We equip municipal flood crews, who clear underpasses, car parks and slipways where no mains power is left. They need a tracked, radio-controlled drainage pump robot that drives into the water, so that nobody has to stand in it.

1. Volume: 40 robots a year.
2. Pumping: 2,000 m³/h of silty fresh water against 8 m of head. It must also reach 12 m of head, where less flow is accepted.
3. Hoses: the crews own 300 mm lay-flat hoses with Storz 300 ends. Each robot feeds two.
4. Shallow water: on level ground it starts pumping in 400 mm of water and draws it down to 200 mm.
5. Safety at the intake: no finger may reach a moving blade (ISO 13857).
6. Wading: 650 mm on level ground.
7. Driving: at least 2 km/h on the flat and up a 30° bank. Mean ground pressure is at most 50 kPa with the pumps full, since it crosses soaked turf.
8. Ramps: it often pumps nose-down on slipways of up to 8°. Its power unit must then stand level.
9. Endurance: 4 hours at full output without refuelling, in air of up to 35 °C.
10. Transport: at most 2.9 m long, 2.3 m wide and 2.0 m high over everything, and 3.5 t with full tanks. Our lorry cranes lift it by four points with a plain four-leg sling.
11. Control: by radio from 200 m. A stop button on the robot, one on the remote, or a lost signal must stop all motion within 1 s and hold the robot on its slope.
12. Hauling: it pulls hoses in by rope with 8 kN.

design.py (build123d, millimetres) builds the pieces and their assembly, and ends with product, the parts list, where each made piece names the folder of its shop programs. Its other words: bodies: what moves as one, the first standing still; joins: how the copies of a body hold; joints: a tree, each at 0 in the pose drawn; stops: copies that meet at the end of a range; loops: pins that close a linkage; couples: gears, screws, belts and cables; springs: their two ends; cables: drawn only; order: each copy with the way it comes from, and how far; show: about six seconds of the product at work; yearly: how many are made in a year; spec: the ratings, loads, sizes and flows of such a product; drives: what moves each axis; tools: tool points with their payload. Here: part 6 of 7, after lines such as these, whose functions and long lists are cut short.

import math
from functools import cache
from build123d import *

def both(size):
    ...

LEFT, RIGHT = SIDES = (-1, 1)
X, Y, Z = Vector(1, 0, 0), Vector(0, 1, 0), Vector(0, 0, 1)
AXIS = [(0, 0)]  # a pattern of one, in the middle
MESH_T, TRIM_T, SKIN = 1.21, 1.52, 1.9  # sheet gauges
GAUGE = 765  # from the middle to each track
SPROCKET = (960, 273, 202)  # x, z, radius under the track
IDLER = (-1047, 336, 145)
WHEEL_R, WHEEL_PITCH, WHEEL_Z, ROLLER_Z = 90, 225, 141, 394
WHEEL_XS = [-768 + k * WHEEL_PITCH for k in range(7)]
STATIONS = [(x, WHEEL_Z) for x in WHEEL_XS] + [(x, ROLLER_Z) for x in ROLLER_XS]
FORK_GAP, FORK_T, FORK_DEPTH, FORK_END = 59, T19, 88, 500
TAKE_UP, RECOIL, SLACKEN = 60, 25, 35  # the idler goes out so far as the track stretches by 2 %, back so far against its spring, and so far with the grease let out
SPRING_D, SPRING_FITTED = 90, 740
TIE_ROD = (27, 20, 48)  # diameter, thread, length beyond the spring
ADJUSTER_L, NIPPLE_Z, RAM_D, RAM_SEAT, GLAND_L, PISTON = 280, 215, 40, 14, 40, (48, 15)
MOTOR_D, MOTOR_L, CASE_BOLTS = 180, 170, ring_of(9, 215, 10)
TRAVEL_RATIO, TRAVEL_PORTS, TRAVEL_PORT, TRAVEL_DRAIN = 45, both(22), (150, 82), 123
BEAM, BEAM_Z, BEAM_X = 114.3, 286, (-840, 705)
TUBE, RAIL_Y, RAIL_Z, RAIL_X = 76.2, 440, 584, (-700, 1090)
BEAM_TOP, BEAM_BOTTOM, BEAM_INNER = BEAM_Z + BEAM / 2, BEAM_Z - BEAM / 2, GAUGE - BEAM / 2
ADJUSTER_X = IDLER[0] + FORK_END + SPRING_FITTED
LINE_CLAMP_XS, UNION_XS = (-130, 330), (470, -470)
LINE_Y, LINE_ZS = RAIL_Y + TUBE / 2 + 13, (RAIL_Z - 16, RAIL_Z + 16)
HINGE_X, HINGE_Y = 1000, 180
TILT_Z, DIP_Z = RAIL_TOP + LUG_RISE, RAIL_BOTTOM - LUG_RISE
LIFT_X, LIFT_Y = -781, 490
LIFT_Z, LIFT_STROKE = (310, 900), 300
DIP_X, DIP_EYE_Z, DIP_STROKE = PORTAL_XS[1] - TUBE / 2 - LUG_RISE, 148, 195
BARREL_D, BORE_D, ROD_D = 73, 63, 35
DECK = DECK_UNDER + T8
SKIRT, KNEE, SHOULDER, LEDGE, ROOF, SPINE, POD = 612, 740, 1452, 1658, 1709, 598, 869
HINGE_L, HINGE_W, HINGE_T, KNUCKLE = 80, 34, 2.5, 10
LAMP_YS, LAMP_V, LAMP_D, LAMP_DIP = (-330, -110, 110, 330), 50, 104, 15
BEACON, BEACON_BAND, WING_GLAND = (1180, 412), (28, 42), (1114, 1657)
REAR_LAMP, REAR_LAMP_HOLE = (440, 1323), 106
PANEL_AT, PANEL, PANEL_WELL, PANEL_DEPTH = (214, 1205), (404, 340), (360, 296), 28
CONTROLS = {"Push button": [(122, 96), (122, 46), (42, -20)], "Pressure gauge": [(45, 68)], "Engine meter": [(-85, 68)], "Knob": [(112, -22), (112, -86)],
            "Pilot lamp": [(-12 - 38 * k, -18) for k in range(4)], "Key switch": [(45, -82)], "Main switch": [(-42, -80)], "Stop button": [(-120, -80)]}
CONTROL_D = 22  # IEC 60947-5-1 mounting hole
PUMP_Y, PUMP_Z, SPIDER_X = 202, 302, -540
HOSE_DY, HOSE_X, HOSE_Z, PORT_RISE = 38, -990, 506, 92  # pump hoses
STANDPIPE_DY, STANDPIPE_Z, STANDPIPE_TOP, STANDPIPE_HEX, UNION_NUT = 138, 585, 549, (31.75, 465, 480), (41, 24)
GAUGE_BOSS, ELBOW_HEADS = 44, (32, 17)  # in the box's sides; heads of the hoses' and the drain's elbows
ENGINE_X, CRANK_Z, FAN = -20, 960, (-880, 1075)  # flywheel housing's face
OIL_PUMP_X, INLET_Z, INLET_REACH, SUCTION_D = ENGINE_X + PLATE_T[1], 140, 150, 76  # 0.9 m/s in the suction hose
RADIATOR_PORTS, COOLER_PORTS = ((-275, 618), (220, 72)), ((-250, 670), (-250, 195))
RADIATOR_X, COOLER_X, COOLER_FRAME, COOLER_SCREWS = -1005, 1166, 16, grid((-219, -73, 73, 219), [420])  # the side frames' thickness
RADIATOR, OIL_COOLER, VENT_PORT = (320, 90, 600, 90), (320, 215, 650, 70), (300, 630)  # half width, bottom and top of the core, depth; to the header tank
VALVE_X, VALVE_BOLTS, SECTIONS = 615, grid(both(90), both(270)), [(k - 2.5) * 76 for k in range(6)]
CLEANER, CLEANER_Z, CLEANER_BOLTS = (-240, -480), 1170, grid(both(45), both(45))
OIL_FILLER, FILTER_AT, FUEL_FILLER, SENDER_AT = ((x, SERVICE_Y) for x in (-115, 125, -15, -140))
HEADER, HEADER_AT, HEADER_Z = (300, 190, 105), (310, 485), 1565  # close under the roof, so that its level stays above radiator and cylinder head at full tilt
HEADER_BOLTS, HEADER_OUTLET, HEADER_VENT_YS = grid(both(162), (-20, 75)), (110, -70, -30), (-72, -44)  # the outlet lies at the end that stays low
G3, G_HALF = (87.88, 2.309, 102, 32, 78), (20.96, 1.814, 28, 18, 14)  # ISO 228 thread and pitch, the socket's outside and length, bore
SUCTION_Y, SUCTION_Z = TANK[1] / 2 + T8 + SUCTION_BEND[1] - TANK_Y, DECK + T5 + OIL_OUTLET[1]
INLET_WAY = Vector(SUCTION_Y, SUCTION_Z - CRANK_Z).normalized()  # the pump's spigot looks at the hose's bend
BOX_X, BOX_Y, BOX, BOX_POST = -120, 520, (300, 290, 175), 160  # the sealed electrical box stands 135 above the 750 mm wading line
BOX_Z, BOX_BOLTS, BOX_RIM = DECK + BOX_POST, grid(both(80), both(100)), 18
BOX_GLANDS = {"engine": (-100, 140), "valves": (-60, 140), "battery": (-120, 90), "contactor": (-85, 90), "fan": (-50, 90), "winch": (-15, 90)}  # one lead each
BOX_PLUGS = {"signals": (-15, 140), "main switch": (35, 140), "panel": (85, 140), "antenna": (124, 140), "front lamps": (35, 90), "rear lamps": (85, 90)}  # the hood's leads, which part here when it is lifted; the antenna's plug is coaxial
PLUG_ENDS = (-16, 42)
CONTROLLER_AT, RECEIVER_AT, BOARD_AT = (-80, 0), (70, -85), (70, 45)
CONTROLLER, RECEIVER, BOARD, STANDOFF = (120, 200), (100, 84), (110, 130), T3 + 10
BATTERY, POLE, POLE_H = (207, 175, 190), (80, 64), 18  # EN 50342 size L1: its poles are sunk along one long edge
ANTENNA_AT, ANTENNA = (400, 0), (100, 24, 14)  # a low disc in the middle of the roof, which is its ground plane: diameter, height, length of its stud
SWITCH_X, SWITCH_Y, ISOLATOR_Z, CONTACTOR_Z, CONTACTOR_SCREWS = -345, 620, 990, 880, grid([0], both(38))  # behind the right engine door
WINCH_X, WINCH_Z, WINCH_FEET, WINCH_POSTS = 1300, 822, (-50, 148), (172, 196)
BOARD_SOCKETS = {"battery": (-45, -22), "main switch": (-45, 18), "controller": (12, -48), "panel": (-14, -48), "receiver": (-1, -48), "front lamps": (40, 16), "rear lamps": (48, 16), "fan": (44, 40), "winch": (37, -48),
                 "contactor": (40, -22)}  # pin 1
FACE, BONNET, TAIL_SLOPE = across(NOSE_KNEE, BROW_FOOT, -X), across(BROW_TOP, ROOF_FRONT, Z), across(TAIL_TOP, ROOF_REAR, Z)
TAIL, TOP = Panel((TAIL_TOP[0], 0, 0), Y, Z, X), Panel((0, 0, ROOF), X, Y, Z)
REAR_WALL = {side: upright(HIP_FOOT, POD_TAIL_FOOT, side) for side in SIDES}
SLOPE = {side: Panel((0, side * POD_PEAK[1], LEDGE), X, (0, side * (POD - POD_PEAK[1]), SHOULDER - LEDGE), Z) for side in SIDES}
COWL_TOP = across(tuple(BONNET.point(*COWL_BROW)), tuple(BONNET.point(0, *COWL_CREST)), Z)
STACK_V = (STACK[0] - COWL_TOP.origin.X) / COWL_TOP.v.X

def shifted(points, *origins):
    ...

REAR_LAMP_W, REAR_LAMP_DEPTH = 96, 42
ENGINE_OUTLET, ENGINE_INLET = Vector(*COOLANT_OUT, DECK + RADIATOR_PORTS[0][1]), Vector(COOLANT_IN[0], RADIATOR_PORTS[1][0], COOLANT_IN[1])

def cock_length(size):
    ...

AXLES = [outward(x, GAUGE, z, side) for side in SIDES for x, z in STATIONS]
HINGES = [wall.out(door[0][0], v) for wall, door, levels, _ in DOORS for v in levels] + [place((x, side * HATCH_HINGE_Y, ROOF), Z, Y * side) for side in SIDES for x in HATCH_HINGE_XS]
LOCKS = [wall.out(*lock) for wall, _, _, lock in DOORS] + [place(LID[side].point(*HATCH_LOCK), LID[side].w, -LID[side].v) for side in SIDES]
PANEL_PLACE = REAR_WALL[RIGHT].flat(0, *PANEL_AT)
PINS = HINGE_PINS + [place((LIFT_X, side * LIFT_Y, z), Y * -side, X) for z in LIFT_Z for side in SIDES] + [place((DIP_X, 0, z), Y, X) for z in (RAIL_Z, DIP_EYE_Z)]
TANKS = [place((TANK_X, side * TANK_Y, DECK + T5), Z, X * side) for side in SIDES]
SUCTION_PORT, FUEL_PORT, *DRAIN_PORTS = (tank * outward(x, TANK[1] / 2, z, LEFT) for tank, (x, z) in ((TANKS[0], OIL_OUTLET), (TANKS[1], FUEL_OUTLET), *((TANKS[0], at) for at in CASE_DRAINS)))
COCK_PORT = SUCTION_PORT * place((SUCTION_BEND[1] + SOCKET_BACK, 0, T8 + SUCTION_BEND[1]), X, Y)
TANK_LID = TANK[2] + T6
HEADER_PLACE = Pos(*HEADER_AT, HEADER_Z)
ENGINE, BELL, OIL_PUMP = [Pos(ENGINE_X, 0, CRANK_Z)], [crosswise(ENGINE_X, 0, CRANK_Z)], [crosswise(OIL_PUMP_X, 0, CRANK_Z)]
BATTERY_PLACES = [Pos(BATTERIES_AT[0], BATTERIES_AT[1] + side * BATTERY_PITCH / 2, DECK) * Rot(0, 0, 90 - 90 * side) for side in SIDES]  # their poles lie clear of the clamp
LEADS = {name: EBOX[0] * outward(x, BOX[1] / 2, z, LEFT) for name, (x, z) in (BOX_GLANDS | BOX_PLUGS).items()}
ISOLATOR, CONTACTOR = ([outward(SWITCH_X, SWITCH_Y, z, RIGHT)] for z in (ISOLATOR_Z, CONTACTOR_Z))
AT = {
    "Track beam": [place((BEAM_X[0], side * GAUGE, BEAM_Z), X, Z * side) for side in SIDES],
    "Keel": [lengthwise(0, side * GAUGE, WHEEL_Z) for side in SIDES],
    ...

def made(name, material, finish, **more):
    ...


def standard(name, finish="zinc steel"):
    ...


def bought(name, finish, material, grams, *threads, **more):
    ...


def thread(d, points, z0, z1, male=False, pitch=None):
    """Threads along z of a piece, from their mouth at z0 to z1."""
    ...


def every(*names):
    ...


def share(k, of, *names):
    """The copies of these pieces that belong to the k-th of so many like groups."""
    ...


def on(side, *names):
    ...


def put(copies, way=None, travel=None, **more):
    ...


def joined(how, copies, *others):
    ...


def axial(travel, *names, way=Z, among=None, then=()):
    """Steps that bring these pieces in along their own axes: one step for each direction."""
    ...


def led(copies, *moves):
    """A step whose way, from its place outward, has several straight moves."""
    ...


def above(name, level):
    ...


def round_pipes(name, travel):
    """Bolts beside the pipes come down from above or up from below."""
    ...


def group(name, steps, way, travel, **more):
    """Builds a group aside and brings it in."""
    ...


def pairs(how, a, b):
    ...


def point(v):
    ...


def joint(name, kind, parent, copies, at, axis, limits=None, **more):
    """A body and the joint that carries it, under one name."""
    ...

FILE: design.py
def swing(pivot, anchor, eye, stroke):
    """Degrees by which a cylinder between anchor and eye turns its link about the pivot."""
    a, b, closed = math.dist(pivot, anchor), math.dist(pivot, eye), math.dist(anchor, eye)
    return round(math.degrees(math.acos((a * a + b * b - (closed + stroke) ** 2) / (2 * a * b)) - math.acos((a * a + b * b - closed ** 2) / (2 * a * b))), 2)


def cable(d, finish, *way):
    """A hose or lead along straight runs with rounded corners; a body's name holds for the points after it."""
    body, points, through = "platform", [], []
    for item in way:
        if isinstance(item, str):
            body = item
        else:
            points.append((body, Vector(item)))
    runs = [b - a for (_, a), (_, b) in zip(points, points[1:])]
    legs = [0, *(3.2 * d * math.tan(math.radians(a.get_angle(b)) / 2) for a, b in zip(runs, runs[1:])), 0]
    for k, run in enumerate(runs):
        fit, heading = min(1, (run.length - 2) / (legs[k] + legs[k + 1] or 1)), run.normalized()
        through += [[points[k + end][0], point(points[k + end][1] + heading * (1 - 2 * end) * legs[k + end] * fit), point(heading)] for end in (0, 1)]
    return {"d": d, "finish": finish, "through": through}


def chain(d, ends, way):
    """Leads from each of these terminals to the next, in loops that stand out this way."""
    return [cable(d, HOSE, a, a + way, b + way, b) for a, b in zip(ends, ends[1:])]


S235, S355, DC01, STAINLESS = "mild steel S235", "structural steel S355", "steel DC01", "stainless steel 304"
BLACK, GREY, SLATE, TURQUOISE, BRIGHT = "#1d1e20 paint", "#7b8590 paint", "#84909e paint", "#14d6d0 paint", "stainless steel"
NAME = {LEFT: "left", RIGHT: "right"}
bodies, joins, joints, stops, loops, couples, drives, springs, order = {"crawler": []}, [], [], [], [], [], [], [], []

ADJUSTER, WHEEL_SEAL = "grease cylinder track adjuster, 48 mm piston, 95 mm stroke, with tie rod and check valve", "radial shaft seal 40 x 72 x 7 with dirt lip"
TRAVEL_UNIT = "hydraulic travel motor 22 cm3 with 45:1 planetary gearbox, spring brake and counterbalance valve"

LOCK, STACK_LOOK = "quarter-turn wing lock", "#6f5a34 stainless steel"
NECK = thread(CONTROL_D, AXIS, 0, -14, male=True, pitch=1)
G_HALF_STUD = thread(G_HALF[0], AXIS, 0, 4 - G_HALF[3], male=True, pitch=G_HALF[1])

ORANGE, FINE = "#f26a12 paint", {30: 2, 27: 2, 14: 1.5}
LIFT_CYLINDER, DIP_CYLINDER = (f"hydraulic cylinder {BORE_D}/{ROD_D} x {stroke} with load-holding valve" for stroke in (LIFT_STROKE, DIP_STROKE))
PUMP_MOTOR, COUPLING, SEAL = "hydraulic axial piston motor 63 cm3, 25 MPa", "Storz 300 fixed coupling with gasket", "mechanical shaft seal 35 mm, silicon carbide"

PISTON_PUMP = "tandem load-sensing piston pump 2 x 55 cm3, 25 MPa"
DIESEL, WINCH = "turbo diesel engine 110 kW with guarded fan, silencer, alternator and 24 V starter motor", "winch 4500 lb with motor 24 V 1200 W, contactor, planetary gear and load brake"

# Screws in tapped holes go in with medium thread-locker.
# Bearing seats (k5 shafts, K7 to N7 bores) and keyseats (P9) are drawn at their nominal size and listed as pressed

# ---- Crawler
LEG_PLATES = ("Front leg plate", "Leg plate", "Rear leg plate")
RAILS, CROSS_TUBES, FORK_LUGS = every("Crawler rail"), every("Crawler cross tube"), every("Fork lug")
joins += joined("weld", CROSS_TUBES, *RAILS) + joined("weld", every("Rest pad"), CROSS_TUBES[0]) + joined("weld", FORK_LUGS[:8], CROSS_TUBES[3]) + joined("weld", FORK_LUGS[8:], CROSS_TUBES[1])
joins += pairs("weld", every("Pad seat"), every("Pad arm"))
ROAD_HUBS, ROLLER_HUBS = ([hub for side in SIDES for hub in on(side, "Wheel hub")[part]] for part in (slice(len(WHEEL_XS)), slice(len(WHEEL_XS), None)))
joins += pairs("weld", ROLLER_HUBS, every("Roller saddle"))
order += [put(CROSS_TUBES), *(put(on(side, "Crawler rail"), Y * side, 100) for side in SIDES), put(every(*LEG_PLATES), -Z, 100), *(put(on(side, "Track beam"), Y * side, 100) for side in SIDES),
          put(every("Keel"), -Z, 100), put(every("Keel gusset"), -Z, 170), put(every("Roller saddle"), Z, 60), put(ROLLER_HUBS, Z, 80), *axial(130, "Wheel hub", among=ROAD_HUBS), put(every("Drive plate"), X, 200), put(every("Drive gusset"), X, 100),
          put(every("Rest pad") + FORK_LUGS[:4], Z, 100), put(FORK_LUGS[4:8], -Z, 100), put(FORK_LUGS[8:] + every("Cylinder lug"), -X, 100),
          *(put(on(side, name), Y * side, 100) for name in ("Pad arm", "Pad seat") for side in SIDES)]

WHEEL_BEARINGS, IDLER_BEARINGS = ("Wheel bearing inner", "Wheel bearing outer"), ("Idler bearing inner", "Idler bearing outer")
OUTBOARD, INBOARD = ([copy for name in (*WHEEL_BEARINGS, *IDLER_BEARINGS) for copy in every(name)[k::2]] for k in (0, 1))
order += [*axial(60, *WHEEL_BEARINGS, among=OUTBOARD), *axial(200, "Wheel axle", way=-Z), *axial(80, *WHEEL_BEARINGS, among=INBOARD), *axial(60, "Wheel seal"), *axial(60, "Wheel spacer"), *axial(60, "Road wheel"),
          *axial(40, "Wheel washer"), *axial(45, "Wheel nut")]

for side in SIDES:
    name, (beam,), (track,), (sprocket,), (idler,) = NAME[side], *(on(side, piece) for piece in ("Track beam", "Track", "Sprocket", "Idler"))
    legs, (keel,) = on(side, *LEG_PLATES), on(side, "Keel")
    joins += joined("weld", legs, beam, *on(side, "Crawler rail")) + joined("weld", on(side, "Keel", "Roller saddle", "Drive plate", "Pad arm"), beam) + joined("weld", on(side, "Keel gusset"), keel, beam)
    joins += [join for name, tube in zip(LEG_PLATES, CROSS_TUBES) for join in joined("weld", on(side, name), tube)]
    joins += joined("weld", on(side, "Cylinder lug"), *legs[:2]) + joined("weld", on(side, "Drive gusset"), *on(side, "Drive plate"), *legs[4:]) + joined("weld", on(side, "Wheel hub")[:len(WHEEL_XS)], keel)

    hub = (SPROCKET[0], side * GAUGE, SPROCKET[1])
    joint(f"{name} track", "hinge", "crawler", on(side, "Travel drum", "Sprocket", "Sprocket bolt"), hub, -Y)
    joint(f"{name} travel rotor", "hinge", "crawler", on(side, "Travel rotor"), hub, -Y)
    couples.append({"follows": f"{name} travel rotor", "drive": f"{name} track", "ratio": -TRAVEL_RATIO, "between": on(side, "Travel rotor", "Travel drum"), "unit": True})
    drives.append({"joint": f"{name} track", "by": on(side, "Travel motor", "Travel drum"), "rated": 2400, "peak": 3000, "speed": 175, "brake": True})

    for k, (x, z) in enumerate(STATIONS):
        station, wheel = (SIDES.index(side) * len(STATIONS) + k, len(AXLES)), f"{name} wheel {k + 1}" if z == WHEEL_Z else f"{name} roller {k + 1 - len(WHEEL_XS)}"
        joint(wheel, "hinge", "crawler", share(*station, "Wheel axle", "Wheel bearing inner", "Wheel spacer", "Road wheel", "Wheel washer", "Wheel nut"), (x, side * GAUGE, z), -Y)
        joins += joined("press", share(*station, "Wheel bearing outer", "Wheel seal"), *share(*station, "Wheel hub")) + joined("press", share(*station, "Wheel bearing inner"), *share(*station, "Wheel axle"))
        couples.append({"follows": wheel, "drive": f"{name} track", "between": [share(*station, "Road wheel")[0], sprocket], "belt": track})

    forks, blocks, yoke = on(side, "Fork plate"), on(side, "Fork block", "Spring block"), f"{name} tensioner"
    (barrel_copy, ram, nut), adjuster = on(side, "Track adjuster", "Adjuster ram", "Tie rod nut"), f"{name} adjuster"
    joint(adjuster, "slide", "crawler", [ram, nut], (ADJUSTER_X, side * GAUGE, BEAM_Z), X, [0, SLACKEN], holds_by=[ram, barrel_copy])
    joint(yoke, "slide", adjuster, on(side, "Fork plate", "Fork block", "Spring block", "Idler axle", "Idler bearing inner", "Idler spacer", "Idler washer", "Idler bolt", "Recoil spring", "Inner spring"), (BEAM_X[0], side * GAUGE, BEAM_Z), X, [0, RECOIL])
    joint(f"{name} idler", "hinge", yoke, on(side, "Idler", "Idler bearing outer", "Idler seal"), (IDLER[0], side * GAUGE, IDLER[1]), -Y)
    joins += joined("weld", blocks, *forks) + joined("press", on(side, "Idler bearing outer", "Idler seal"), idler) + joined("press", on(side, "Idler bearing inner"), *on(side, "Idler axle"))
    stops += [{"joint": yoke, "at": 0, "between": [blocks[1], nut]}, {"joint": yoke, "at": RECOIL, "between": [blocks[1], ram]},
              {"joint": adjuster, "at": 0, "between": [idler, track]}, {"joint": adjuster, "at": SLACKEN, "between": [ram, barrel_copy]}]
    springs += [{"copy": coil, "from": [yoke, [IDLER[0] + FORK_END, side * GAUGE, BEAM_Z]], "to": [adjuster, [ADJUSTER_X, side * GAUGE, BEAM_Z]]} for coil in on(side, "Recoil spring", "Inner spring")]
    couples.append({"follows": f"{name} idler", "drive": f"{name} track", "between": [idler, sprocket], "belt": track})
    own = on(side, *IDLER_BEARINGS, "Idler seal", "Idler spacer", "Idler washer", "Idler bolt")
    order += group(yoke, [put(forks[:1]), put(blocks, Y, 80), put(forks[1:], Y, 30),
                          put(on(side, "Inner spring"), X, 30), put(on(side, "Recoil spring"), X, SPRING_FITTED + 20), put([barrel_copy, ram], X, SPRING_FITTED + 70), put([nut], -X, 260),  # a press shortens the springs while the nut goes on
                          *group(f"{name} idler", [put([idler]), *axial(40, *IDLER_BEARINGS, among=set(own) & set(OUTBOARD)), put(on(side, "Idler axle"), Y * -side, 70),
                                                   *axial(40, *IDLER_BEARINGS, among=set(own) & set(INBOARD)), *axial(20, "Idler seal", among=own), *axial(20, "Idler spacer", among=own)], -X, 220),
                          *axial(20, "Idler washer", among=own), *axial(50, "Idler bolt", among=own)], -X, ADJUSTER_X + ADJUSTER_L - BEAM_X[0] + 100)
    order += [put(on(side, "Adjuster bolt"), Y * side, 150), *(led([copy], Y * -side * 100, Z * 400) for copy in on(side, "Adjuster bush", "Adjuster nut"))]
    order += [put(on(side, "Travel motor", "Travel rotor", "Travel drum"), Y * side, 200), *(led(on(side, piece), Y * -side * 200, X * 400) for piece in ("Travel motor washer", "Travel motor bolt")),
              put([sprocket], Y * side, 170), put(on(side, "Sprocket bolt"), Y * side, 50),
              put([track], in_place="wound"),  # the endless track is levered over the slackened idler
              put([f"{name.title()} side plate-1"], Y * side, 80), put(on(side, "Lifting pad"), Y * side, 40), put(on(side, "Pad bolt"), Y * side, 45),
              *(put([swivel, ring], Y * side, 30) for swivel, ring in zip(on(side, "Ring swivel"), on(side, "Lifting ring")))]

order += [*axial(40, "Line clamp"), *axial(45, "Line clamp bolt"), *(put(on(side, "Line union"), Y * side, 40) for side in SIDES)]


def pin(k):
    return share(k, len(PINS), "Pivot pin", "Pin washer", "Pin nut", "Keeper screw", "Grease nipple")


def pinned(*numbers, then=()):
    """Steps that put these pivot pins in, with washer, nut, keeper and nipple."""
    own = {"among": [copy for k in numbers for copy in pin(k)], "then": then}
    return [*axial(88, "Pivot pin", way=-Z, **own), *axial(32, "Pin washer", **own), *axial(30, "Pin nut", **own), *axial(25, "Keeper screw", "Grease nipple", **own)]


# ---- Pump unit
EYES, BUSHES, CARRIER_RAILS, CARRIER_ENDS = (every(name) for name in ("Hinge eye", "Hinge bush", "Carrier rail", "Carrier end"))
CARRIER_PIECES = every("Carrier rail", "Carrier end", "Carrier web") + EYES[2:] + BUSHES[2:] + pin(9)
WATER_PATH = ("Front plate", "Front plate bolt", "Intake flange", "Intake hood", "Strainer", "Strainer rib", "Spider", "Pump casing", "Casing flange", "Spacer ring", "Pipe O-ring", "Pipe flange", "Flange bolt", "Delivery pipe", "Vane pod", "Pod cone",
              "Guide vane", "Outlet plate", "Outlet plate bolt", "Hose coupling", "Coupling seal", "Coupling bolt", "Bearing housing", "Housing bolt", "Pump bearing outer", "Bearing spacer", "Pump motor", "Pump motor bolt", "Seal seat",
              "Pipe saddle", "Eye plate", "Oil plug", "Pilot O-ring", "Skid", "Motor adapter", "Drain grommet", "Port elbow", "Drain elbow",
              "Intake side", "Gauge boss", "Gauge plug", "Key hole plug", "Motor elbow", "Sealing ring", "Standpipe", "Port grommet")
ROTOR = ("Pump shaft", "Pump bearing inner", "Shaft nut", "Sleeve key", "Shaft sleeve", "Set screw", "Pump motor rotor", "Seal head", "Impeller key", "Impeller", "Impeller washer", "Impeller nut")
DIP_ANGLE = swing((HINGE_X, DIP_Z), (DIP_X, RAIL_Z), (DIP_X, DIP_EYE_Z), DIP_STROKE)
joint("pump unit", "hinge", "crawler", CARRIER_PIECES + every(*WATER_PATH), (HINGE_X, 0, DIP_Z), -Y, [0, DIP_ANGLE])
joint("dip barrel", "hinge", "crawler", every("Dip barrel"), (DIP_X, 0, RAIL_Z), Y, [-10, 10])
joint("dip", "slide", "dip barrel", every("Dip rod"), (DIP_X, 0, RAIL_Z), -Z, [0, DIP_STROKE])
loops.append({"between": ["dip", "pump unit"], "at": [DIP_X, 0, DIP_EYE_Z], "axis": [0, 1, 0]})
drives.append({"joint": "dip", "by": every("Dip barrel", "Dip rod"), "rated": 38000, "peak": 45000, "speed": 30, "brake": True})  # a holding valve is the brake
joins += joined("weld", CARRIER_RAILS, *CARRIER_ENDS, "Carrier web-1") + joined("weld", every("Pipe saddle"), *every("Delivery pipe", "Eye plate")) + joined("weld", EYES[2:], CARRIER_ENDS[1]) + pairs("press", BUSHES, EYES)
delivery, pumps = [put(["Outlet plate-1"])], []
for side in SIDES:
    name = NAME[side]
    flange, hood, strainer, spider, casing, tube, pod, housing, shaft = on(side, "Intake flange", "Intake hood", "Strainer", "Spider", "Pump casing", "Delivery pipe", "Vane pod", "Bearing housing", "Pump shaft")
    joint(f"{name} impeller", "hinge", "pump unit", on(side, *ROTOR), (SPIDER_X, side * PUMP_Y, PUMP_Z), X)
    # 35 kW at each shaft give the full 2000 m3/h against about 0.9 bar, and the greatest head of 1.2 bar at about 1400 m3/h
    drives.append({"joint": f"{name} impeller", "by": on(side, "Pump motor", "Pump motor rotor"), "rated": 225, "peak": 235, "speed": 9000})
    walls = on(side, "Intake side")
    joins += joined("weld", [hood, strainer, *walls], flange, spider) + joined("weld", walls, hood, strainer) + pairs("weld", on(side, "Gauge boss"), walls) + joined("weld", [spider, *on(side, "Casing flange")], casing)
    joins += joined("weld", [*on(side, "Pipe flange"), "Outlet plate-1"], tube) + joined("weld", on(side, "Guide vane"), tube, pod) + joined("weld", on(side, "Pod cone"), pod)
    joins += joined("press", on(side, "Pump bearing outer", "Seal seat"), housing) + joined("press", on(side, "Pump bearing inner", "Seal head", "Sleeve key", "Impeller key"), shaft)
    joins += joined("weld", on(side, "Strainer rib"), strainer, hood, *walls) + joined("weld", on(side, "Skid"), strainer) + joined("press", on(side, "Drain grommet", "Port grommet", "Key hole plug"), hood)
    delivery += group(f"{name} pipe", [put([tube]), put(on(side, "Pipe flange"), -X, 30),
                                       *group(f"{name} stator", [put([pod]), put(on(side, "Pod cone"), X, 30), *axial(30, "Guide vane", way=X, among=on(side, "Guide vane"))], -X, 340)], -X, 40)
    bearings = list(zip(on(side, "Pump bearing inner"), on(side, "Pump bearing outer")))
    rings = on(side, "Pilot O-ring")
    cartridge = [put([housing]), *group(f"{name} shaft", [put([shaft]), put(list(bearings[1]), -X, 190), put(on(side, "Bearing spacer"), -X, 180), put(list(bearings[0]), -X, 80), put(on(side, "Shaft nut"), -X, 60),
                                                          put(on(side, "Sleeve key"), Y, 15), put(on(side, "Shaft sleeve"), -X, 50), put(on(side, "Set screw"), Z, 20)], -X, 350),
                 put(rings[:1], -X, 90), put(on(side, "Motor adapter"), -X, 110), put(rings[1:], -X, 20), put(on(side, "Pump motor", "Pump motor rotor"), -X, 60), put(on(side, "Pump motor bolt"), -X, 200),
                 put(on(side, "Seal seat"), X, 180), put(on(side, "Seal head"), X, 170), *axial(25, "Oil plug", "Motor elbow", among=on(side, "Oil plug", "Motor elbow"))]  # the plugs with thread sealant
    pumps += group(f"{name} pump", [put([spider]), put([casing], X, 30), put(on(side, "Casing flange"), X, 30), put([strainer], -X, 30), put(on(side, "Strainer rib"), Z, 30),
                                    *(put([wall], Y * way, 30) for wall, way in zip(walls, SIDES)), put([hood], Z, 30), put([flange], -X, 30), *axial(20, "Gauge boss", among=on(side, "Gauge boss")),
                                    put(on(side, "Skid"), -Z, 30), *axial(20, "Gauge plug", among=on(side, "Gauge plug")), *group(f"{name} cartridge", cartridge, -X, 680), put(on(side, "Housing bolt"), X, 140), put(on(side, "Impeller key"), Y, 15),
                                    put(on(side, "Impeller"), X, 130), put(on(side, "Impeller washer"), X, 40), put(on(side, "Impeller nut"), X, 40),
                                    put(on(side, "Drain grommet", "Port grommet", "Key hole plug"), Z, 20), led(on(side, "Sealing ring"), Z * 4, -X * 120), put(on(side, "Drain elbow", "Standpipe"), Z, 100)], -X, 40)
order += group("pump unit", [put(CARRIER_ENDS[1:]), put(CARRIER_RAILS, -X, 30), put(["Carrier web-1"], Z, 100), put(CARRIER_ENDS[:1], -X, 30), put(EYES[2:], Z, 100),
                             *axial(35, "Hinge bush", among=BUSHES[2:]),
                             *group("water path", [*delivery, put(every("Pipe saddle"), -Z, 160), put(every("Eye plate"), -Z, 100),
                                                   *(put(every(name)[k::2], X * way, 30) for k, way in enumerate(SIDES) for name in ("Spacer ring", "Pipe O-ring")), *pumps, *round_pipes("Flange bolt", 35),
                                                   *(put(on(side, "Hose coupling", "Coupling seal"), X, 30) for side in SIDES), *round_pipes("Coupling bolt", 30)], -Z, 420),
                             put(every("Outlet plate bolt"), X, 25), put(every("Port elbow"), Z, 100), put(["Front plate-1"], -X, 30), put(every("Front plate bolt"), -X, 25),
                             put(every("Dip barrel", "Dip rod"), Z, 460), *pinned(9, then=[-Z * 100])], -Z, 520) + pinned(2, 3, then=(-X * 100, Z * 300)) + pinned(8, then=[Z * 200])

# ---- Platform
DECK_RAILS, DECK_TUBES = every("Deck rail"), every("Deck cross tube")
TILT_ANGLE = swing((HINGE_X, TILT_Z), (LIFT_X, LIFT_Z[0]), (LIFT_X, LIFT_Z[1]), LIFT_STROKE)
joint("platform", "hinge", "crawler", [], (HINGE_X, 0, TILT_Z), Y, [0, TILT_ANGLE])
stops.append({"joint": "platform", "at": 0, "between": [DECK_RAILS[0], "Rest pad-1"]})
joins += joined("weld", DECK_TUBES, *DECK_RAILS) + joined("weld", every("Deck rail", "Deck cross tube", "Outrigger", "Tower outrigger", "Tower plate", "Winch bracket", "Battery frame", "Switch bracket", "Cooler post", "Cock guard"), "Deck-1") + joined("weld", EYES[:2] + every("Winch bracket"), DECK_TUBES[-1])
for side in SIDES:
    name, foot = NAME[side], (LIFT_X, side * LIFT_Y, LIFT_Z[0])
    joint(f"{name} lift barrel", "hinge", "crawler", on(side, "Lift barrel"), foot, Y, [-10, 10])
    joint(f"{name} lift", "slide", f"{name} lift barrel", on(side, "Lift rod"), foot, Z, [0, LIFT_STROKE])
    loops.append({"between": [f"{name} lift", "platform"], "at": [LIFT_X, side * LIFT_Y, LIFT_Z[1]], "axis": [0, 1, 0]})
    drives.append({"joint": f"{name} lift", "by": on(side, "Lift barrel", "Lift rod"), "rated": 56000, "peak": 65000, "speed": 30, "brake": True})  # a holding valve is the brake
    joins += joined("weld", on(side, "Outrigger", "Tower outrigger"), *on(side, "Deck rail"))
    order.append(put(on(side, "Lift barrel", "Lift rod"), Z, 100))
FIRST_ON_PLATFORM = len(order) + len(pinned(4, 5))
order += pinned(4, 5) + group("platform frame", [put(["Deck-1"]), put(DECK_RAILS, -Z, 30), put(every("Deck cross tube", "Outrigger", "Tower outrigger"), -Z, 100), put(every("Tower plate", "Battery frame", "Switch bracket", "Cooler post"), Z, 30), put(EYES[:2] + every("Winch bracket", "Cock guard"), -Z, 100),
                                                 *axial(35, "Hinge bush", among=BUSHES[:2])], Z, 320) + pinned(0, 1, 6, 7)
order += [put(every("Engine mount"), Z, 30), put(every("Mount bolt"), Z, 20), put(every("Engine", "Flywheel", "Engine fan", "Silencer"), Z, 120), put(every("Engine bolt"), Z, 40),
          put(["Flywheel coupling-1"], X, 50), put(every("Flywheel bolt"), X, 60), put(["Pump plate-1"], X, 30), put(every("Pump plate bolt"), X, 35), put(every("Oil pump", "Oil pump rotor"), X, 70), put(every("Oil pump bolt"), X, 50),
          *group("radiator", [put(["Radiator-1"]), *axial(20, "Cooler mount", among=share(0, 2, "Cooler mount"))], -X, 160),
          *group("oil cooler", [put(["Oil cooler-1"]), *axial(20, "Cooler mount", among=share(1, 2, "Cooler mount"))], Z, 400), *axial(80, "Cooler bolt"),
          put(every("Valve bank", "Air cleaner"), Z, 30), put(every("Foot bolt")[:-4], Z, 20), led(every("Foot bolt")[-4:], Z * 20, -Y * 400)]
joint("fan", "hinge", "platform", ["Engine fan-1"], (FAN[0], 0, FAN[1]), X)
drives.append({"joint": "fan", "by": ["Engine-1", "Engine fan-1"], "rated": 15, "peak": 25, "speed": 13200})
joint("crankshaft", "hinge", "platform", every("Flywheel", "Flywheel coupling", "Flywheel bolt", "Oil pump rotor"), (ENGINE_X, 0, CRANK_Z), X)
drives.append({"joint": "crankshaft", "by": ["Engine-1", "Flywheel-1"], "rated": 480, "peak": 520, "speed": 13200})

TANK_SOCKETS = every("Tank socket")
for side, fluid, (drain, *sockets) in ((LEFT, "Oil", TANK_SOCKETS[:3] + every("Suction pad")), (RIGHT, "Fuel", TANK_SOCKETS[3:])):
    (floor, baffle, neck, cap), (inner, outer, lid) = on(side, "Tank floor", "Tank baffle", "Filler neck", "Filler cap"), (f"{fluid} tank {part}-1" for part in ("inner wall", "wall", "lid"))
    joins += joined("weld", [inner, outer], floor, lid, baffle) + joined("weld", [outer, *sockets], inner) + joined("weld", [neck], lid) + joined("weld", [drain], floor)
    nuts, fittings = [], [put(["Header stand-1"], Z, 30), put(["Fuel cock-1"], -Y, 20), put(["Fuel sender-1"], Z, 680), put(every("Tank lid screw"), Z, 80), put(["Header tank-1"], Z, 50), put(every("Header screw"), Z, 130)]
    if side == LEFT:
        nuts = [put(every("Gauge weld nut"), Y, 20)]
        fittings = [put(["Suction elbow-1"], Y, 20), put(["Suction socket-1"], -X, 20), put(["Suction cock-1"], -X, 220), put(["Cock clamp-1"], -X, 110), put(every("Hose stud"), Y, 40),
                    put(["Return filter-1"], Z, 320), put(every("Filter bolt"), Z, 90), put(every("Level gauge", "Gauge glass"), -Y, 20), put(every("Gauge bolt"), -Y, 40)]
    order += group(f"{NAME[side]} tank", [put([floor]), put([inner], Z, 30), put([outer], Y * side, 400), *nuts, put([baffle], Z, 720), put(sockets, Y * -side, 20), put([drain], -Z, 20), put([lid], Z, 20), put([neck], Z, 20),
                                          put([cap], Z, 30), *fittings], Z, 40)
joins += joined("weld", every("Gauge weld nut"), "Oil tank wall-1") + joined("weld", every("Box end", "Box rim", "Box post", "Box standoff"), "Box tray-1")
joins += joined("weld", ["Suction pad-1", "Suction socket-1"], "Suction elbow-1") + joined("weld", ["Header stand-1"], "Fuel tank lid-1")
joins += joined("clamp", ["Battery fuse-1"], "Battery-2") + joined("clamp", ["Cock clamp-1"], "Suction cock-1")
PLUG_NUTS = every("Box plug nut")
order += [put(every("Tank bolt"), Z, 20), put(["Cock clamp bolt-1"], -Z, 30), led(["Drain plug-1"], -Z * 20, -Y * 400), put(["Drain cock-1"], -Z, 220),
          put(["Isolator-1"], Y, 60), put(PLUG_NUTS[-1:], -Y, 60), put(["Winch contactor-1"], Y, 20), put(every("Contactor screw"), Y, 80),
          *group("electrical box", [put(["Box tray-1"]), put(every("Box standoff"), Z, 190), put(every("Box end"), Z, 190), put(["Box rim-1"], Z, 20), put(every("Box post"), -Z, 20),
                                    *axial(20, "Box gland", "Box plug"), put(every("Box gland nut") + PLUG_NUTS[:-1], Y, 25), put(every("Controller", "Radio receiver", "Relay board"), Z, 190),
                                    put(every("Unit screw"), Z, 190), put(["Box gasket-1"], Z, 20), put(["Box lid-1"], Z, 20), put(every("Box lid screw"), Z, 20)], Z, 30),
          put(every("Box bolt"), -Z, 25), put(every("Battery rod"), Z, 30), put(every("Battery"), Z, 220), put(["Battery clamp-1"], Z, 40), put(every("Battery nut"), Z, 30), put(["Battery fuse-1"], Z, 50)]

# ---- Hood
hood = [put(["Roof-1"]), put(["Bonnet-1"], Z, 30), put(["Nose-1"], -X, 30), put(["Air outlet-1"], Z, 120), put(every("Hoop bow") + every("Hinge strip")[:2], -Z, 60), put(every("Lamp bracket", "Cooler baffle"), -X, 30)]
joins += joined("weld", ["Nose-1"], "Bonnet-1") + joined("weld", ["Bonnet-1", "Air outlet-1", *every("Hoop bow", "Lamp bracket", "Cooler baffle"), *every("Hinge strip")[:2]], "Roof-1")
for side in SIDES:
    cheek, ledge, wall, slope = (f"{NAME[side].title()} {part}-1" for part in ("cheek", "ledge", "pod wall", "pod slope"))
    (front, rear), posts, stubs = on(side, "Front band", "Rear band"), on(side, "Hoop post"), on(side, "Stub post")
    joins += joined("weld", [cheek], "Nose-1", "Bonnet-1", front) + joined("weld", [rear], "Roof-1", front, *posts, stubs[1]) + joined("weld", [front], stubs[0]) + joined("weld", [ledge], front, rear, wall, slope) + joined("weld", [slope], wall)
    joins += joined("weld", on(side, "Engine door jamb", "Rear door jamb"), wall) + pairs("weld", posts, every("Hoop bow")) + pairs("weld", on(side, "Post foot"), posts + stubs) + joined("glue", on(side, "Hatch seal"), slope)
    hood += [*(put([panel], Y * side, 60) for panel in (rear, front, cheek)), put(posts + stubs, -Z, 60), put(on(side, "Post foot"), -Z, 30), put([ledge], Y * side, 60), put([slope], Y * side, 60),
             *group(f"{NAME[side]} wall", [put([wall]), put(on(side, "Engine door jamb", "Rear door jamb"), Y * -side, 30)], Y * side, 60)]
joins += joined("press", every("Cowl nut"), "Bonnet-1") + joined("press", every("Front nut"), "Nose-1") + joined("press", every("Grille nut"), "Roof-1") + joined("press", every("Panel nut"), "Right pod wall-1")
joins += joined("weld", ["Bulkhead-1"], "Nose-1", *every("Front band"))
hood += [put(["Bulkhead-1"], -Z, 720)] + [step for name in ("Cowl nut", "Front nut", "Grille nut", "Panel nut") for step in axial(10, name)]
hood += [*(put([lamp, lens], BONNET.w, 30) for lamp, lens in zip(every("Front lamp"), every("Front lamp lens"))), *axial(20, "Front lamp nut"),
         *(put([lamp, lens], X, 70) for lamp, lens in zip(every("Rear lamp"), every("Rear lamp lens"))), *axial(20, "Rear lamp nut"), *axial(20, "Outlet gland"), *axial(100, "Outlet gland nut", then=[-Z * 1100]),
         put(every("Antenna", "Fill hole plug"), Z, 30), put(["Antenna nut-1"], -Z, 30), put(["Radiator seal-1"], X, 20)]
joins += joined("press", ["Fill hole plug-1"], "Roof-1") + joined("glue", ["Radiator seal-1"], "Bulkhead-1")

# ---- Doors and hatches, each with its lock
VENT_PIECES = every("Door vent", "Vent nut", "Vent screw", "Air box", "Snorkel seal")
LEAVES = [("left engine door", ["Left engine door-1", "Engine door stiffener-1"]), ("left rear door", ["Rear door-1", "Rear door stiffener-1"]),
          ("right engine door", ["Right engine door-1", "Engine door stiffener-2"]), ("right rear door", ["Rear door-2", "Rear door stiffener-2"]),
          ("left hatch", ["Left hatch-1", "Hinge strip-3"]), ("right hatch", ["Right hatch-1", "Hinge strip-4"])]
joins += joined("press", every("Vent nut"), "Left engine door-1") + joined("weld", ["Air box-1"], "Left engine door-1") + joined("glue", ["Snorkel seal-1"], "Air box-1")
hood += [put(on(side, "Hatch seal"), SLOPE[side].w, 20) for side in SIDES]

for k, ((name, (leaf, stiffener)), cam) in enumerate(zip(LEAVES, every("Door cam", "Hatch cam"))):
    own = (k, len(LEAVES))
    housing, handle, nut, screw = share(*own, "Lock housing", "Lock handle", "Lock ring nut", "Cam screw")
    hinge, lock, door_key = Plane(HINGES[2 * k]), Plane(LOCKS[k]), [f"Lock key-{k}"] * (0 < k <= len(AT["Lock key"]))
    door_screws, wall_screws = share(*own, "Hinge door screw"), share(*own, "Hinge wall screw")
    joint(name, "hinge", "platform", [leaf, stiffener, housing, nut, *share(*own, "Hinge door leaf"), *door_screws, *(VENT_PIECES if k == 0 else [])],
          hinge.origin + hinge.z_dir * (KNUCKLE / 2 + 0.3), -hinge.y_dir, [0, 180], after={f"{name} lock": 90}, holds_by="hand")
    joint(f"{name} lock", "hinge", name, [handle, cam, screw, *door_key], lock.origin, lock.z_dir, [0, 90], holds_by=[handle, housing])
    stops += [{"joint": name, "at": 180, "between": [door_screws[0], wall_screws[0]]}, *({"joint": f"{name} lock", "at": angle, "between": [handle, housing]} for angle in (0, 90))]
    joins.append([stiffener, leaf, "weld"])
    vent = [*axial(10, "Vent nut"), *(put([copy], -hinge.z_dir, 20) for copy in every("Air box", "Snorkel seal")), put(["Door vent-1"], hinge.z_dir, 10), *axial(15, "Vent screw")] if k == 0 else []
    hood += group(name, [put([leaf]), put([stiffener], -hinge.z_dir, 20), *vent, put([housing, handle, *door_key], lock.z_dir, 25), put([nut], -lock.z_dir, 15)], hinge.z_dir, 60)
    hood += [*(put(list(pair), hinge.z_dir, 15) for pair in zip(share(*own, "Hinge wall leaf"), share(*own, "Hinge door leaf"))), put(wall_screws + door_screws, hinge.z_dir, 15),
              *(led([copy], -lock.z_dir * 130, -Z * 1100) for copy in (cam, screw))]

# ---- The hood goes on, then what is screwed to it
order += group("hood", hood, Z, 1000) + [put(every("Hood bolt"), -Z, 25)]

joins += joined("weld", ["Cowl flange-1"], "Cowl-1") + joined("press", every("Stack nut"), "Cowl-1") + joined("weld", ["Stack flange-1", "Stack elbow-1", "Stack funnel-1"], "Stack riser-1") + joined("weld", ["Stack tip-1"], "Stack elbow-1")
STACK_SEAT = COWL_TOP.point(0, STACK_V).Z
order += group("cowl", [put(["Cowl flange-1"]), put(["Cowl-1"], BONNET.w, 30), *axial(10, "Stack nut"),
                        *group("stack", [put(["Stack riser-1"]), put(["Stack flange-1"], Z, 80), put(["Stack funnel-1"], -Z, 20), put(["Stack elbow-1"], Z, 20), *axial(20, "Stack tip")], Z, 130), *(led(screws, COWL_TOP.w * 15, COWL_TOP.v * way) for screws, way in ((above("Stack screw", STACK_SEAT), 150), ([s for s in every("Stack screw") if s not in above("Stack screw", STACK_SEAT)], -150)))], Z, 100) + axial(15, "Cowl screw")
joins += joined("weld", every("Front frame", "Front mesh", "Trough end"), "Front liner-1") + joined("glue", ["Badge-1"], "Front mesh-1")
order += group("front panel", [put(["Front frame-1"]), put(["Front liner-1"], -FACE.w, 20), put(every("Trough end"), -FACE.w, 20), put(["Front mesh-1"], -FACE.w, 40), put(["Badge-1"], FACE.w, 20)], FACE.w, 40) + axial(15, "Front screw")
SLATS = every("Top slat", "Long slat", "First arch slat", "Second arch slat", "Third arch slat", "Short slat")
joins += joined("weld", every("Inner bar", "Outer bar", "Short slat"), "Grille frame-1") + joined("weld", every("Top slat", "Long slat"), *every("Inner bar"))
joins += [[slat, *on(side, "Outer bar"), "weld"] for side in SIDES for slat in on(side, "First arch slat", "Second arch slat", "Third arch slat")]
order += group("grille", [put(["Grille frame-1"]), put(every("Inner bar", "Outer bar"), X, 40), put(SLATS, X, 40)], X, 40) + axial(15, "Grille screw")
joins += joined("weld", ["Panel tray-1"], "Panel frame-1")
order += group("control panel", [put(["Panel frame-1"]), put(["Panel tray-1"], -REAR_WALL[RIGHT].w, 20), put(every(*CONTROLS), REAR_WALL[RIGHT].w, 60), *axial(40, "Control nut")], REAR_WALL[RIGHT].w, 90) + axial(15, "Panel screw")
joins += joined("magnet", ["Beacon base-1"], "Air outlet-1")
order += [put(every("Beacon base", "Beacon band", "Beacon dome"), Z, 20), put(every("Winch", "Winch tie bar", "Winch hook", "Winch drum"), X, 160), put(every("Winch bolt"), -Z, 25)]
joint("winch", "hinge", "platform", ["Winch drum-1"], (WINCH_X, 0, WINCH_Z), Y)
drives.append({"joint": "winch", "by": ["Winch-1", "Winch drum-1"], "rated": 600, "peak": 800, "speed": 60, "brake": True})

def copies_of(steps):
    return [copy for step in steps for copy in (copies_of(step["steps"]) if "group" in step else step["put"]) if copy[0] != "@"]


MOVING = {copy for copies in bodies.values() for copy in copies} | {*pin(0), *pin(1)}
bodies["platform"] = [copy for copy in copies_of(order[FIRST_ON_PLATFORM:]) if copy not in MOVING]

HOSE, RED = "black rubber", "#b3241c rubber"
PORTS = DECK + 145
FILTER, SENDER = ((tank * Pos(*at, TANK_LID)).position for tank, at in ((TANKS[0], FILTER_AT), (TANKS[1], SENDER_AT)))
FILL, RADIATOR_BLEED, HEAD_BLEED = ((HEADER_PLACE * Pos(p)).position for p in (HEADER_OUTLET, *((-HEADER[0] / 2 - 25, y, HEADER[2] - 14) for y in HEADER_VENT_YS[::-1])))
SUCTION, FUEL = ((port * Pos(0, 0, size[3] + cock_length(size) + 0.8 * hose)).position for port, size, hose in ((COCK_PORT, G3, SUCTION_D), (FUEL_PORT, G_HALF, 12)))
PUMP_DRAIN, MOTOR_DRAIN = ((port * Pos(0, 0, G_HALF[3] + 30)).position for port in DRAIN_PORTS)
COOLER_TOP, COOLER_FOOT = (Vector(COOLER_X - 60, y, DECK + z) for y, z in COOLER_PORTS)
RADIATOR_TOP, RADIATOR_FOOT, RADIATOR_VENT = (Vector(RADIATOR_X + 75, y, DECK + z) for y, z in (*RADIATOR_PORTS, VENT_PORT))
HEAD_VENT = ENGINE_OUTLET + Vector(0, 50, 65)
# The corrugated suction hose has 480 free and a right-angle bend, and so takes the engine's shake; it goes over each spigot with two band clamps
cables = [cable(SUCTION_D + 12, HOSE, SUCTION, (OIL_PUMP_X + INLET_Z, SUCTION_Y, SUCTION_Z), (OIL_PUMP[0] * Pos(Z * INLET_Z + INLET_WAY * INLET_REACH)).position),
          *(cable(32, HOSE, (OIL_PUMP_X + x, 0, CRANK_Z + 120), (OIL_PUMP_X + x, 0, z), (VALVE_X - 35, y, z), (VALVE_X - 35, y, PORTS + 5)) for x, y, z in ((140, -265, 1380), (350, 265, 1230))),
          cable(32, HOSE, (VALVE_X + 35, -265, PORTS + 5), (VALVE_X + 35, -265, 1180), COOLER_FOOT + Vector(-145, 0, 260), COOLER_FOOT - X * 145, COOLER_FOOT),
          cable(32, HOSE, COOLER_TOP, COOLER_TOP - X * 200, FILTER + Vector(0, 400, 40), FILTER + Vector(0, 90, 40)),
          cable(12, HOSE, (OIL_PUMP_X + 240, -45, CRANK_Z + 115), (OIL_PUMP_X + 240, -45, PUMP_DRAIN.Z), PUMP_DRAIN + Y * 100, PUMP_DRAIN),
          cable(16, HOSE, (VALVE_X + 35, 265, PORTS + 5), (VALVE_X + 35, 265, MOTOR_DRAIN.Z), MOTOR_DRAIN + Y * 100, MOTOR_DRAIN),
          cable(12, HOSE, FUEL, (FUEL.X, 345, FUEL.Z), (80, 345, FUEL.Z), (80, -300, FUEL.Z), (-290, -300, 860), (-290, -300, 1200), (-290, -212.5, 1200)),
          cable(10, HOSE, (-465, -175, 1170), (-465, -175, 1520), (SENDER.X, 380, 1520), SENDER + Vector(0, -160, 17), SENDER + Vector(0, -33, 17)),
          cable(44, HOSE, RADIATOR_TOP, (ENGINE_OUTLET.X, RADIATOR_TOP.Y, RADIATOR_TOP.Z), ENGINE_OUTLET),
          cable(44, HOSE, RADIATOR_FOOT, (ENGINE_INLET.X, RADIATOR_FOOT.Y, RADIATOR_FOOT.Z), ENGINE_INLET - Z * 75),
          cable(28, HOSE, FILL, FILL - Z * 120, (-560, 345, 1170), ENGINE_INLET + X * 150, ENGINE_INLET + X * 55),  # the fill line falls and the vent lines rise at every tilt
          cable(14, HOSE, RADIATOR_VENT, RADIATOR_VENT + X * 40, (-820, 385, 1375), RADIATOR_BLEED - X * 50, RADIATOR_BLEED),
          cable(14, HOSE, HEAD_VENT, HEAD_VENT + Z * 60, (-200, HEAD_VENT.Y, 1600), HEAD_BLEED + Vector(-130, 0, -12), HEAD_BLEED),
          cable(66, HOSE, (CLEANER[0] + 225, CLEANER[1], CLEANER_Z), (205, CLEANER[1], CLEANER_Z), (205, 176, CRANK_Z + 290), (ENGINE_X - 190, 176, CRANK_Z + 290))]
for way, z in zip(SIDES, (1110, 1010)):
    x = VALVE_X + way * 30
    cables.append(cable(12, HOSE, (x, SECTIONS[2], PORTS), (x, SECTIONS[2], z - 60), (805 - way * 15, 0, z - 60), "crawler", (805 - way * 15, 0, 482 + way * 18), "dip barrel", (DIP_X + 66, 0, 482 + way * 18)))
    for side in SIDES:
        port, line_z = Vector(SPROCKET[0] + way * TRAVEL_PORTS[1], side * (BEAM_INNER - TRAVEL_PORT[0]), SPROCKET[1] + TRAVEL_PORT[1]), LINE_ZS[SIDES.index(-way)]
        y, standpipe = (side * (PUMP_Y + way * dy) for dy in (HOSE_DY, STANDPIPE_DY))
        cables += [cable(22, HOSE, (x, side * SECTIONS[5], PORTS), (x, side * SECTIONS[5], z), (port.X, port.Y, z), (port.X, port.Y, 650), "crawler", (port.X, side * 525, 520), port + Z * 45, port),
                   cable(28, HOSE, (x, side * SECTIONS[4], PORTS), (x, side * SECTIONS[4], z), (850, y, z), "pump unit", (850, y, HOSE_Z), (-700, y, HOSE_Z), (-800, y, STANDPIPE_Z - 8),
                         (-890, standpipe, STANDPIPE_Z), (HOSE_X + ELBOW_HEADS[0], standpipe, STANDPIPE_Z))]
        # A lift line is steel along the crawler's rail only; hoses cross the platform's hinge and the cylinder's pin
        cables += [cable(12, HOSE, (x, SECTIONS[3] + side * 14, PORTS), (x, SECTIONS[3] + side * 14, z + 150), (1025 + way * 10, side * 530, z + 150), (1025 + way * 10, side * 530, 700), "crawler",
                         (1025 + way * 10, side * LINE_Y, line_z), (UNION_XS[0], side * LINE_Y, line_z)),
                   cable(12, "zinc steel", "crawler", *((end, side * LINE_Y, line_z) for end in UNION_XS)),
                   cable(12, HOSE, "crawler", (UNION_XS[1], side * LINE_Y, line_z), (-600, side * LINE_Y, line_z), f"{NAME[side]} lift barrel",
                         (LIFT_X + 52 + way * 7, side * LINE_Y, line_z), (LIFT_X + 52 + way * 7, side * LINE_Y, LIFT_Z[0] + 135))]

for side, x in zip(SIDES, (210, 420)):  # case drains of the four motors, which the valve gathers, and the load-sensing lines
    drain, y = Vector(SPROCKET[0], side * (BEAM_INNER - TRAVEL_DRAIN), SPROCKET[1] + TRAVEL_PORT[1]), side * (BEAM_INNER - TRAVEL_PORT[0])
    cables += [cable(10, HOSE, (VALVE_X, side * SECTIONS[5], PORTS), (VALVE_X, side * SECTIONS[5], 1060), (drain.X, y, 1060), (drain.X, y, 650), "crawler", (drain.X, side * 525, 520), drain + Z * 60, drain),
               cable(12, HOSE, (VALVE_X, side * SECTIONS[4], PORTS), (VALVE_X, side * SECTIONS[4], 1060), (850, side * PUMP_Y, 1060), "pump unit", (850, side * PUMP_Y, HOSE_Z), (HOSE_X + ELBOW_HEADS[1], side * PUMP_Y, HOSE_Z)),
               cable(8, HOSE, (OIL_PUMP_X + x, 62, CRANK_Z + 130), (OIL_PUMP_X + x, 62, 1150), (VALVE_X, side * 265, 1150), (VALVE_X, side * 265, PORTS + 5))]


def in_box(x, y, z):
    return Vector(BOX_X + x, BOX_Y + y, BOX_Z + z)


def board_socket(name):
    return in_box(*shifted([BOARD_SOCKETS[name]], BOARD_AT)[0], STANDOFF + 1.6)


def at_wall(name, out):
    return (LEADS[name] * Pos(0, 0, out)).position


def from_box(d, socket, name, *way):
    """A lead that rises from its socket in the box, leaves through its gland or its plug, and goes on from the aisle beside the engine."""
    inside, aisle = [socket, Vector(socket.X, socket.Y, at_wall(name, 0).Z), at_wall(name, -60)], at_wall(name, 80)
    if name in BOX_GLANDS:
        return [cable(d, HOSE, *inside, aisle, *way)]
    return [cable(d, HOSE, *inside, at_wall(name, PLUG_ENDS[0])), cable(d, HOSE, at_wall(name, PLUG_ENDS[1]), aisle, *way)]


def rearward(name, z):
    """Along the aisle and down beside the fuel tank."""
    return [(80, at_wall(name, 80).Y, at_wall(name, 0).Z), (240, 420, z)]


def over(a, b, z):
    return [a, Vector(a.X, a.Y, z), Vector(b.X, b.Y, z), b]


(INNER_MINUS, INNER_PLUS), (OUTER_MINUS, OUTER_PLUS) = ([(at * Pos(x, POLE[1], BATTERY[2])).position for x in (POLE[0], -POLE[0])] for at in BATTERY_PLACES)
STARTER_STUD, WINCH_STUD, BOARD_STUD = (OUTER_PLUS - X * dx for dx in (0, 20, 36))
ISOLATOR_IN, ISOLATOR_OUT = ((ISOLATOR[0] * Pos(x, 0, -45)).position for x in (5, -5))
CONTACTOR_IN, CONTACTOR_OUT = ((CONTACTOR[0] * Pos(x, 0, 70)).position for x in (13, -13))
FEED = Vector(-400, 420, 975)  # where the box's two-core feed parts
CONTROLLER_PLUGS = [in_box(CONTROLLER_AT[0] + dx, CONTROLLER_AT[1], STANDOFF + 56) for dx in (-19, -9, 2, 11, 19)]
RECEIVER_PLUG = in_box(*RECEIVER_AT, STANDOFF + 50)
PANEL_ENDS = [(PANEL_PLACE * Pos(u, v, PANEL_DEPTH - TRIM_T + 45)).position
              for u, v in (CONTROLS[name][k] for name, k in (("Main switch", 0), ("Stop button", 0), *(("Pilot lamp", k) for k in (3, 2, 1, 0)), ("Push button", 2), ("Key switch", 0), ("Knob", 1), ("Knob", 0),
                                                             ("Push button", 1), ("Push button", 0), ("Pressure gauge", 0), ("Engine meter", 0)))]
FRONT_ENDS, REAR_ENDS = [BONNET.point(y, LAMP_V, -16) for y in LAMP_YS[::-1]], [TAIL.point(y, REAR_LAMP[1], -REAR_LAMP_DEPTH - 16) for y in both(REAR_LAMP[0])[::-1]]
SOLENOIDS, INWARD = [Vector(VALVE_X - 135, y, DECK + 88) for y in SECTIONS[::-1]], -REAR_WALL[RIGHT].w
cables += [cable(10, RED, *over(OUTER_MINUS, INNER_PLUS, 950)),
           cable(10, RED, *over(STARTER_STUD, Vector(-360, 310, CRANK_Z + 20), 1060), (-360, 260, CRANK_Z + 20)),
           cable(10, HOSE, INNER_MINUS, (INNER_MINUS.X, INNER_MINUS.Y, ISOLATOR_Z), ISOLATOR_IN - Y * 90, ISOLATOR_IN),
           cable(10, HOSE, ISOLATOR_OUT, ISOLATOR_OUT - Y * 80, (ISOLATOR_OUT.X, 330, 890), (ISOLATOR_OUT.X, 160, 890)),
           cable(10, RED, WINCH_STUD, WINCH_STUD + Z * 50, (-450, 735, 965), CONTACTOR_IN + Y * 55, CONTACTOR_IN),
           cable(10, RED, CONTACTOR_OUT, CONTACTOR_OUT + Y * 55, (-245, 745, 845), (-245, 315, 845), (300, 315, 890), (900, 315, 890), (1050, WINCH_POSTS[0], 890), (WINCH_X - 5, WINCH_POSTS[0], 890)),
           cable(10, HOSE, ISOLATOR_OUT, ISOLATOR_OUT - Y * 60, (-320, 460, 860), (-280, 305, 860), (300, 305, 878), (880, 305, 878), (1030, WINCH_POSTS[1], 890), (WINCH_X - 5, WINCH_POSTS[1], 890)),
           *from_box(10, board_socket("battery"), "battery", (FEED.X, 295, FEED.Z), FEED),
           cable(6, RED, FEED, FEED + Y * 40, (BOARD_STUD.X, BOARD_STUD.Y, FEED.Z), BOARD_STUD), cable(6, HOSE, FEED, FEED + Y * 40, ISOLATOR_OUT - Y * 40, ISOLATOR_OUT),
           cable(8, HOSE, *over(board_socket("controller"), CONTROLLER_PLUGS[4], BOX_Z + 115)), cable(6, HOSE, *over(RECEIVER_PLUG, CONTROLLER_PLUGS[3], BOX_Z + 105)),
           cable(5, HOSE, *over(board_socket("receiver"), RECEIVER_PLUG + Vector(-10, 8), BOX_Z + 88)),
           *from_box(10, CONTROLLER_PLUGS[0], "engine", (BOX_X + BOX_GLANDS["engine"][0], 295, 1135), (-480, 280, 1135), (-480, 150, 1135)),
           *from_box(10, CONTROLLER_PLUGS[1], "valves", (400, 280, 840), SOLENOIDS[0] - X * 80, SOLENOIDS[0]), *chain(6, SOLENOIDS, -X * 30),
           cable(5, HOSE, SOLENOIDS[0], SOLENOIDS[0] - X * 50, (460, 440, 900), (460, 440, 1510), SENDER + Z * 74, SENDER + Z * 30),
           *(lead for d, socket, name, x, z, end in ((10, board_socket("main switch"), "main switch", 990, 930, PANEL_ENDS[0]), (8, board_socket("panel"), "panel", 975, 942, PANEL_ENDS[1]),
                                                     (11, CONTROLLER_PLUGS[2], "signals", 960, 956, PANEL_ENDS[-1]))
             for lead in from_box(d, socket, name, *rearward(name, z), (x, 420, z), end + INWARD * 80, end)),
           *chain(5, PANEL_ENDS[1:], INWARD * 24),
           *from_box(6, board_socket("front lamps"), "front lamps", (BOX_X + BOX_PLUGS["front lamps"][0], 295, 1400), FRONT_ENDS[0] - BONNET.w * 50, FRONT_ENDS[0]), *chain(6, FRONT_ENDS, -BONNET.w * 30),
           *from_box(6, board_socket("rear lamps"), "rear lamps", *rearward("rear lamps", 968), (1060, 420, 968), REAR_ENDS[0] - X * 90, REAR_ENDS[0]),
           cable(5, HOSE, REAR_ENDS[0], *(end + Vector(-160, 0, dz) for end, dz in ((REAR_ENDS[0], 0), (REAR_ENDS[0], 140), (REAR_ENDS[1], 140), (REAR_ENDS[1], 0))), REAR_ENDS[1]),
           cable(5, HOSE, REAR_ENDS[0], (WING_GLAND[0], REAR_LAMP[0], REAR_LAMP[1]), *((WING_GLAND[0], y, WING_GLAND[1]) for y in (410, 560)),
                 (BEACON[0] + 10, 590, ROOF - 12), (BEACON[0], 540, ROOF + 12), (BEACON[0], BEACON[1] + 57, ROOF + 12)),
           *from_box(6, board_socket("fan"), "fan", *rearward("fan", 915), (COOLER_X - 115, 345, 915), (COOLER_X - 115, 300, DECK + 432), (COOLER_X - 115, 60, DECK + 432)),
           *from_box(5, board_socket("winch"), "winch", (80, 295, 975), (920, 335, 860), (1050, 200, WINCH_Z), (WINCH_X - 56, 200, WINCH_Z)),
           *from_box(5, board_socket("contactor"), "contactor", (BOX_X + BOX_GLANDS["contactor"][0], 295, 865), (-265, 360, 865), (-265, SWITCH_Y + 25, 865), (SWITCH_X + 25, SWITCH_Y + 25, 865)),
           *from_box(5, RECEIVER_PLUG + X * 16, "antenna", (at_wall("antenna", 80).X, 295, 1560), (*ANTENNA_AT, 1620), (*ANTENNA_AT, ROOF - ANTENNA[2]))]

product = {
    "name": "Tracked diesel drainage robot",
    "yearly": 40,
    "pieces": {
        "Track beam": made("Track beam", S355, BLACK),
        "Keel": made("Keel", S355, BLACK),
        "Keel gusset": made("Keel gusset", S355, BLACK),
        "Roller saddle": made("Roller saddle", S355, BLACK),
        "Wheel hub": made("Wheel hub", S355, BLACK),
        "Drive plate": made("Drive plate", S355, BLACK),
        "Drive gusset": made("Drive gusset", S355, BLACK),
        "Front leg plate": made("Front leg plate", S355, BLACK),
        "Leg plate": made("Leg plate", S355, BLACK),
        "Rear leg plate": made("Rear leg plate", S355, BLACK),
        "Crawler rail": made("Crawler rail", S355, BLACK),
        "Crawler cross tube": made("Crawler cross tube", S355, BLACK),
        "Rest pad": made("Rest pad", S355, BLACK),
        "Fork lug": made("Fork lug", S355, BLACK),
        "Cylinder lug": made("Cylinder lug", S355, BLACK),
        "Pad arm": made("Pad arm", S355, BLACK),
        "Pad seat": made("Pad seat", S355, BLACK),
        "Wheel axle": made("Wheel axle", "alloy steel 42CrMo4", "zinc steel"),
        "Wheel bearing inner": bought("ball bearing 6306-2RS", "steel", "bearing steel 100Cr6", 110),
        "Wheel bearing outer": bought("ball bearing 6306-2RS", "steel", "bearing steel 100Cr6", 240),
        "Wheel seal": bought(WHEEL_SEAL, "black rubber", "rubber NBR", 32),
        "Wheel spacer": made("Idler spacer", "stainless steel 420", BRIGHT),
        "Road wheel": made("Road wheel", "ductile iron", BLACK),
        "Wheel washer": standard("ISO7089 M24"),
        "Wheel nut": standard("ISO7040 M24"),
        "Idler": made("Idler", "ductile iron", BLACK),
        "Idler axle": made("Idler axle", "alloy steel 42CrMo4", "steel"),
        "Idler bearing inner": bought("ball bearing 6306-2RS", "steel", "bearing steel 100Cr6", 110),
        "Idler bearing outer": bought("ball bearing 6306-2RS", "steel", "bearing steel 100Cr6", 240),
        "Idler seal": bought(WHEEL_SEAL, "black rubber", "rubber NBR", 32),
        "Idler spacer": made("Idler spacer", "stainless steel 420", BRIGHT),
        "Idler washer": standard("ISO7089 M16"),
        "Idler bolt": standard("ISO4017 M16x45"),
        "Fork plate": made("Fork plate", S355, BLACK),
        "Fork block": made("Fork block", S355, BLACK),
        "Spring block": made("Spring block", S355, BLACK),
        "Recoil spring": made("Recoil spring", "spring steel", BLACK),
        "Inner spring": made("Inner spring", "spring steel", BLACK),
        "Track adjuster": bought(ADJUSTER, BLACK, "steel C45", 5500),
        "Adjuster ram": bought(ADJUSTER, "chrome", "steel C45", 5800, thread(TIE_ROD[1], AXIS, -SPRING_FITTED - TIE_ROD[2], -SPRING_FITTED - 12, male=True)),
        "Tie rod nut": standard("ISO7040 M20"),
        "Adjuster bolt": standard("ISO4017 M16x140"),
        "Adjuster bush": made("Adjuster bush", "steel C45", "zinc steel"),
        "Adjuster nut": standard("ISO7040 M16"),
        "Travel motor": bought(TRAVEL_UNIT, BLACK, "ductile iron", 23000, thread(12, CASE_BOLTS, 0, 16)),
        "Travel rotor": bought(TRAVEL_UNIT, "steel", "alloy steel 42CrMo4", 4500),
